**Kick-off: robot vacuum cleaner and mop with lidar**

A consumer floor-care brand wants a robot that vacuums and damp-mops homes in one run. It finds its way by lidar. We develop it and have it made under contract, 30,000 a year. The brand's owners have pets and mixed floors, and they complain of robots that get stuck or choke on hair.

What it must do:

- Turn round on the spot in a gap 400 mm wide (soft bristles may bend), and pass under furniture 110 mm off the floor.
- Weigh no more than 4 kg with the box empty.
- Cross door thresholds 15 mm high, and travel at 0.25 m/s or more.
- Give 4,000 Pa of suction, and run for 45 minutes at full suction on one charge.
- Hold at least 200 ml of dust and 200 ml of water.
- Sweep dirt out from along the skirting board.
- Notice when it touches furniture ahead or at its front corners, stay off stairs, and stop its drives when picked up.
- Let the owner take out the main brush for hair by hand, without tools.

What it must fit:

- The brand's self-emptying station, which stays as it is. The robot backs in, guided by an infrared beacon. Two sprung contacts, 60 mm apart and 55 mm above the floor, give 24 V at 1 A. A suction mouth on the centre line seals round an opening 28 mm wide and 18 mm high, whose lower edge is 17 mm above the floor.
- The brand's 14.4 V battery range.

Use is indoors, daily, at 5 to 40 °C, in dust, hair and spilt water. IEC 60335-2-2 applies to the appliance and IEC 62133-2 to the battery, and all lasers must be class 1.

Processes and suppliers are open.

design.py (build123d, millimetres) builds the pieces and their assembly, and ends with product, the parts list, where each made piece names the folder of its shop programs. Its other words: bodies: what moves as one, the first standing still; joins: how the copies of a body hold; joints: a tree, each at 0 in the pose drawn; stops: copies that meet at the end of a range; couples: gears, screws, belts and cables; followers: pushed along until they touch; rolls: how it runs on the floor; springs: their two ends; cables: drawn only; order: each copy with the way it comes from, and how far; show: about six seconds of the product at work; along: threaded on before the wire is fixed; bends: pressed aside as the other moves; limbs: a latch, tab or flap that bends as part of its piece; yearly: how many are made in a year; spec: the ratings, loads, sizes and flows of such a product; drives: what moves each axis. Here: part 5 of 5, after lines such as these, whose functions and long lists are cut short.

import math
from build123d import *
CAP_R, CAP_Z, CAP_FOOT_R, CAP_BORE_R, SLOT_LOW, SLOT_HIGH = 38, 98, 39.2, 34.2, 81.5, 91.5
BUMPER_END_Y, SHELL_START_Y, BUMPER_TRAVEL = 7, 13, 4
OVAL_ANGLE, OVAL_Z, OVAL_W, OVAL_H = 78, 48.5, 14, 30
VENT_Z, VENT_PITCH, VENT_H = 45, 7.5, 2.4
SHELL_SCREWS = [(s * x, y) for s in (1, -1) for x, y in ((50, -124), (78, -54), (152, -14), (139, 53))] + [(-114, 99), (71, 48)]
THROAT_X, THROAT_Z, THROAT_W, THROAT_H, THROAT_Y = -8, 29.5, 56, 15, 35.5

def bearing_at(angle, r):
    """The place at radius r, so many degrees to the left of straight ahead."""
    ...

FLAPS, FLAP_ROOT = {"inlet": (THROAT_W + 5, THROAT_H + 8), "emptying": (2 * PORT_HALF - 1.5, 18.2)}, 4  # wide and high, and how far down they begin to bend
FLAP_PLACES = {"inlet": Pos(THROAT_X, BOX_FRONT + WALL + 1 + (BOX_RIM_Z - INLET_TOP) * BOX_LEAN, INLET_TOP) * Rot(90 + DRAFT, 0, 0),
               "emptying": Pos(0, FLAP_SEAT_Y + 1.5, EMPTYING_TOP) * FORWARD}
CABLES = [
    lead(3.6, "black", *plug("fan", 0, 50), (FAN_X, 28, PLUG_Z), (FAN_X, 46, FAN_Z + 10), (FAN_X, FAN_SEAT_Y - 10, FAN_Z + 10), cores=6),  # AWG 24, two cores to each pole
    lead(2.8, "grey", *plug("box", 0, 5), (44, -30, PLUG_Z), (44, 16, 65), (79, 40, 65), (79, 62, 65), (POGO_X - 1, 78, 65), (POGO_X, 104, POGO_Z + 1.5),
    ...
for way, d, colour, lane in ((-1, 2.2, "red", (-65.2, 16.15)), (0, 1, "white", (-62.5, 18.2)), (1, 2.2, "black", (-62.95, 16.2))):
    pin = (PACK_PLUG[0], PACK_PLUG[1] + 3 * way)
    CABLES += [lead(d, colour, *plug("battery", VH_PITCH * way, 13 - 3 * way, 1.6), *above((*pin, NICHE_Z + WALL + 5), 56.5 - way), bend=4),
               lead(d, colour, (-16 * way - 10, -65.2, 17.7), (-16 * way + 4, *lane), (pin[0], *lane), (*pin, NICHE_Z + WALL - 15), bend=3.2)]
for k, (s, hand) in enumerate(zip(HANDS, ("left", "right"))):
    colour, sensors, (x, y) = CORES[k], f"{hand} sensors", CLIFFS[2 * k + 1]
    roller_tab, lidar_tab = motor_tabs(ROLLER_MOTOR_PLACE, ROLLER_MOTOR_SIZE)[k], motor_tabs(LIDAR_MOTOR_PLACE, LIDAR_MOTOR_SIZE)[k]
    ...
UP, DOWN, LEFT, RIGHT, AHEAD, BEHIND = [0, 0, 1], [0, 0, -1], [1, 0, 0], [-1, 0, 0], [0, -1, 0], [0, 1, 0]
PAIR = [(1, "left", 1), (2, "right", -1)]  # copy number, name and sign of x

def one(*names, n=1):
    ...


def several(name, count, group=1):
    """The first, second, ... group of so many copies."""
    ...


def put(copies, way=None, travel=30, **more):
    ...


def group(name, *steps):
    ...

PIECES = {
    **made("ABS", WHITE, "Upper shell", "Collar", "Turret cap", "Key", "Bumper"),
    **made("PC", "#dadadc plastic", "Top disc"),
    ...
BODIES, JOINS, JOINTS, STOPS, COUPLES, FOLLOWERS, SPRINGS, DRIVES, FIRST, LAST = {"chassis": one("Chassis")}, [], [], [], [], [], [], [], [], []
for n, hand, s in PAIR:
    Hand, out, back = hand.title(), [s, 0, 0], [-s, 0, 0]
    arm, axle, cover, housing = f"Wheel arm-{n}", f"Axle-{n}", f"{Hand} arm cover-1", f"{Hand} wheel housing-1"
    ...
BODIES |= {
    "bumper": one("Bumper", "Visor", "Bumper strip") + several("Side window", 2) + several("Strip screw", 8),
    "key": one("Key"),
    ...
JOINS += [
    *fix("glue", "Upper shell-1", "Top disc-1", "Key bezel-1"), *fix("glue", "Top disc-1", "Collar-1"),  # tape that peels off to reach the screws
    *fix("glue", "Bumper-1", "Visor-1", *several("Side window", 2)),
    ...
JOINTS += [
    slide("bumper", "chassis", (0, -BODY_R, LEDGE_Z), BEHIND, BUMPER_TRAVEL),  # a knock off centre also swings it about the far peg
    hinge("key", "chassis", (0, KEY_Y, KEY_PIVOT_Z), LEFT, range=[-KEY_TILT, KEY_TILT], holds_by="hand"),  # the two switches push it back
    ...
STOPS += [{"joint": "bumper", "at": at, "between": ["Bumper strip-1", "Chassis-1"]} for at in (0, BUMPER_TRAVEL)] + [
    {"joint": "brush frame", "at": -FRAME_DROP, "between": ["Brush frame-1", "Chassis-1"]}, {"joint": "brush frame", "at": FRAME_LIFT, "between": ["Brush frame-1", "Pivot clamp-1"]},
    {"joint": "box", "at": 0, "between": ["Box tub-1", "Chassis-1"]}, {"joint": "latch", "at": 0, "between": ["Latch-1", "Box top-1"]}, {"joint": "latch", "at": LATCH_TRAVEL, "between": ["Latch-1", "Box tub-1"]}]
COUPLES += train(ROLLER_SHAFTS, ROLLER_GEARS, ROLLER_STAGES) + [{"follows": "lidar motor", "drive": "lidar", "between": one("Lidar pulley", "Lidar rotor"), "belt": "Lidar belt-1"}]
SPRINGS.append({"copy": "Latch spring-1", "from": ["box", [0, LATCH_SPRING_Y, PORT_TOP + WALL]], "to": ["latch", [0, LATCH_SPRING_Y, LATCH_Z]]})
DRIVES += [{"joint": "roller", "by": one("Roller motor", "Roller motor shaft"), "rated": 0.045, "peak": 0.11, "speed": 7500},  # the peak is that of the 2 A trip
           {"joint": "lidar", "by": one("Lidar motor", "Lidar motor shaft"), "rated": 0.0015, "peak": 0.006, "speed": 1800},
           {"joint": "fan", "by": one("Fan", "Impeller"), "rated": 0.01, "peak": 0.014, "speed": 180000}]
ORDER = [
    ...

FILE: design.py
    group("box", put("Box tub-1"), put(several("Mop bush", 2), DOWN), put(one("Tube grommet", "Lead grommet"), UP), put("Water pump-1", UP, 60), put("Box connector-1", AHEAD, 10), put(several("Charging contact", 2), UP), put("Latch spring-1", UP, 40),
          put("Latch-1", UP, 40), put("Box top-1", UP), put("Inlet flap-1", BEHIND, 10), put("Emptying flap-1", BEHIND, 50), put("Pleated filter-1", UP, 60), put("Foam filter-1", UP, 60),
          put("Mesh filter-1", UP, 60), put("@lid", UP), put("Fill plug-1", UP)),
    put("@box", BEHIND, 130),  # in use it goes in and out under the shell, with its latch pressed down
    group("lidar head", put("Lidar rotor-1"), put("Power coil-2", DOWN), put("Ranging module-1", UP), put(several("Module screw", 2), UP), put("Lidar hood-1", UP),
          put(several("Hood screw", 2), UP)),
    group("lidar", put("Lidar base-1"), put(one("Lidar motor", "Lidar motor shaft"), DOWN), put(several("Lidar motor screw", 2), UP), put(one("Lidar pulley", "Index sensor"), UP),
          put(one("Lidar bearing inner", "Lidar bearing outer"), UP), put("Power coil-1", UP), put("Lidar board-1", DOWN), put("@lidar head", UP), put("Lidar belt-1", in_place="wound")),
    group("key board", put("Key board-1"), *(put(one("Key switch", "Key switch button", n=n), UP) for n in (1, 2)), put("Key socket-1", UP)),
    group("shell", put("Upper shell-1"), put("@lidar", DOWN, 90), put(several("Lidar screw", 4), DOWN), put("@key board", DOWN), put(several("Key board screw", 2), DOWN)),
    put("@shell", UP, 80), put(several("Shell screw", len(SHELL_SCREWS)), UP), put(several("Bumper spring", 2), AHEAD, 40),
    group("bumper", put("Bumper-1"), put("Visor-1", BEHIND), *(put(f"Side window-{n}", [*bearing_at(s * OVAL_ANGLE, -1), 0]) for n, _, s in PAIR)),
    put("@bumper", AHEAD, 190), put("Bumper strip-1", DOWN), put(several("Strip screw", 8), DOWN),
    put("Turret cap-1", UP), put(several("Cap screw", 4), UP), put("Key-1", UP), put("Key bezel-1", UP), put("Top disc-1", UP), put("Collar-1", UP),
    put("Bottom cover-1", DOWN), put(several("Cover screw", 6), DOWN),
    group("battery", put("Battery-1"), put("Battery pad-1", UP)), put("@battery", DOWN, 60), put("Battery door-1", DOWN), put(several("Door screw", 4), DOWN),
    group("guard", put("Brush guard-1"), put("Squeegee-1", DOWN)), put("@guard", DOWN),
    *LAST,
    group("mop", put("Mop plate-1"), put("Mop cloth-1", DOWN)), put("@mop", DOWN),
]

product = {
    "name": "Robot vacuum cleaner and mop with lidar",
    "yearly": 30000,
    "pieces": PIECES, "bodies": BODIES, "joins": JOINS, "joints": JOINTS, "stops": STOPS, "couples": COUPLES, "followers": FOLLOWERS, "springs": SPRINGS, "drives": DRIVES,
    "limbs": [{"name": f"{name} flap", "of": f"{name.title()} flap-1", "box": [[-wide, -high - 1, -1], [wide, -FLAP_ROOT, 2]], "axis": LEFT, "range": [0, 60],
               "at": list((FLAP_PLACES[name] * Pos(0, -FLAP_ROOT, 0.5)).position)} for name, (wide, high) in FLAPS.items()],
    "bends": [["Bellows-1", "Brush frame-1"]],
    "rolls": {"along": AHEAD, "wheels": [["left wheel", "Tyre-1"], ["right wheel", "Tyre-2"], ["caster roller", "Caster roller-1"]]},
    # Rails. Pack: 14.4 V, 9.1 A with every motor at its peak, through AWG 16 wires, its 12.5 A plug, J1 (10 A) and a 10 A fuse to the main switch, a MOSFET.
    # The power key closes the main switch, and the controller holds it; open, it leaves only the charger's 30 uA on the pack.
    # Charger: 24 V from the two contacts through the box's connector and J9 to a charge controller of its own: 1 A, 16.7 V, precharge, thermistor and timer. It charges with the robot off.
    # 5 V, 2 A, from a step-down converter: computing board, lidar head, pump, carpet sensor, amplifier. 3.3 V, 0.8 A, from a 2 A step-down converter: controller, gyroscope, other sensors, lidar motor.
    # The 12 V motors are pulsed down from the pack's voltage. The head gets its power through the two coils, and sends its data by light.
    # Wheel motors, 1 A each at stall: a DRV8870 bridge each, J2 and J3, six cores with the Hall encoder, and two wires to the lift switch.
    # Roller motor, tripped at 2 A: MOSFET and shunt, J4. Side motors, tripped at 0.4 A, 0.6 A at stall: a MOSFET and a shunt each, J6 and J7.
    # Fan, 3.1 A: its own driver, J5, six cores with speed command and speed output. Pump, 0.2 A: MOSFET, J9, five cores with the dock's poles and the box's presence, on the only five-way plug.
    # Lidar motor, 0.35 A, power coil and index sensor: MOSFET, serial input and timer input, J8, six cores to the lidar board on the only seven-way plug. Speaker: amplifier, J10. Keys: J11.
    # Bumper switches, cliff and wall sensors: J12 and J13. Line lasers and receiver: J14, nine-way; on these three, leads that share a pole are spliced at the plug. Carpet sensor: J15. Dock receivers: J18.
    # There are no brakes and no stop button: the power key, the lift switches and the cliff sensors stop the drives, and a reset of the controller by its watchdog opens the main switch.
    "cables": CABLES,
    "order": ORDER,
    "show": [{"move": {"lidar": 360, "fan": 1440}, "seconds": 1},
             {"move": {"roll": 300, "lidar": 1440, "left brush": 1080, "right brush": 1080, "roller": 2160, "fan": 5760}, "seconds": 3, "steady": True},
             {"move": {"bumper": BUMPER_TRAVEL, "lidar": 1620, "left brush": 1260, "right brush": 1260, "roller": 2520, "fan": 6480}, "seconds": 0.5, "steady": True},
             {"move": {"bumper": 0, "roll": 180, "lidar": 2160, "left brush": 1800, "right brush": 1800, "roller": 3600, "fan": 8640}, "seconds": 1.5, "steady": True}],
    "spec": {"size": [None, None, CAP_Z], "grams": 3500, "volts": 14.4,
             "flows": [{"of": "air", "bar": 0.04, "in": [THROAT_X, THROAT_Y - 3, THROAT_Z], "out": [140, 80, VENT_Z], "open": {"inlet flap": 60}, "bore": 12}]},
}
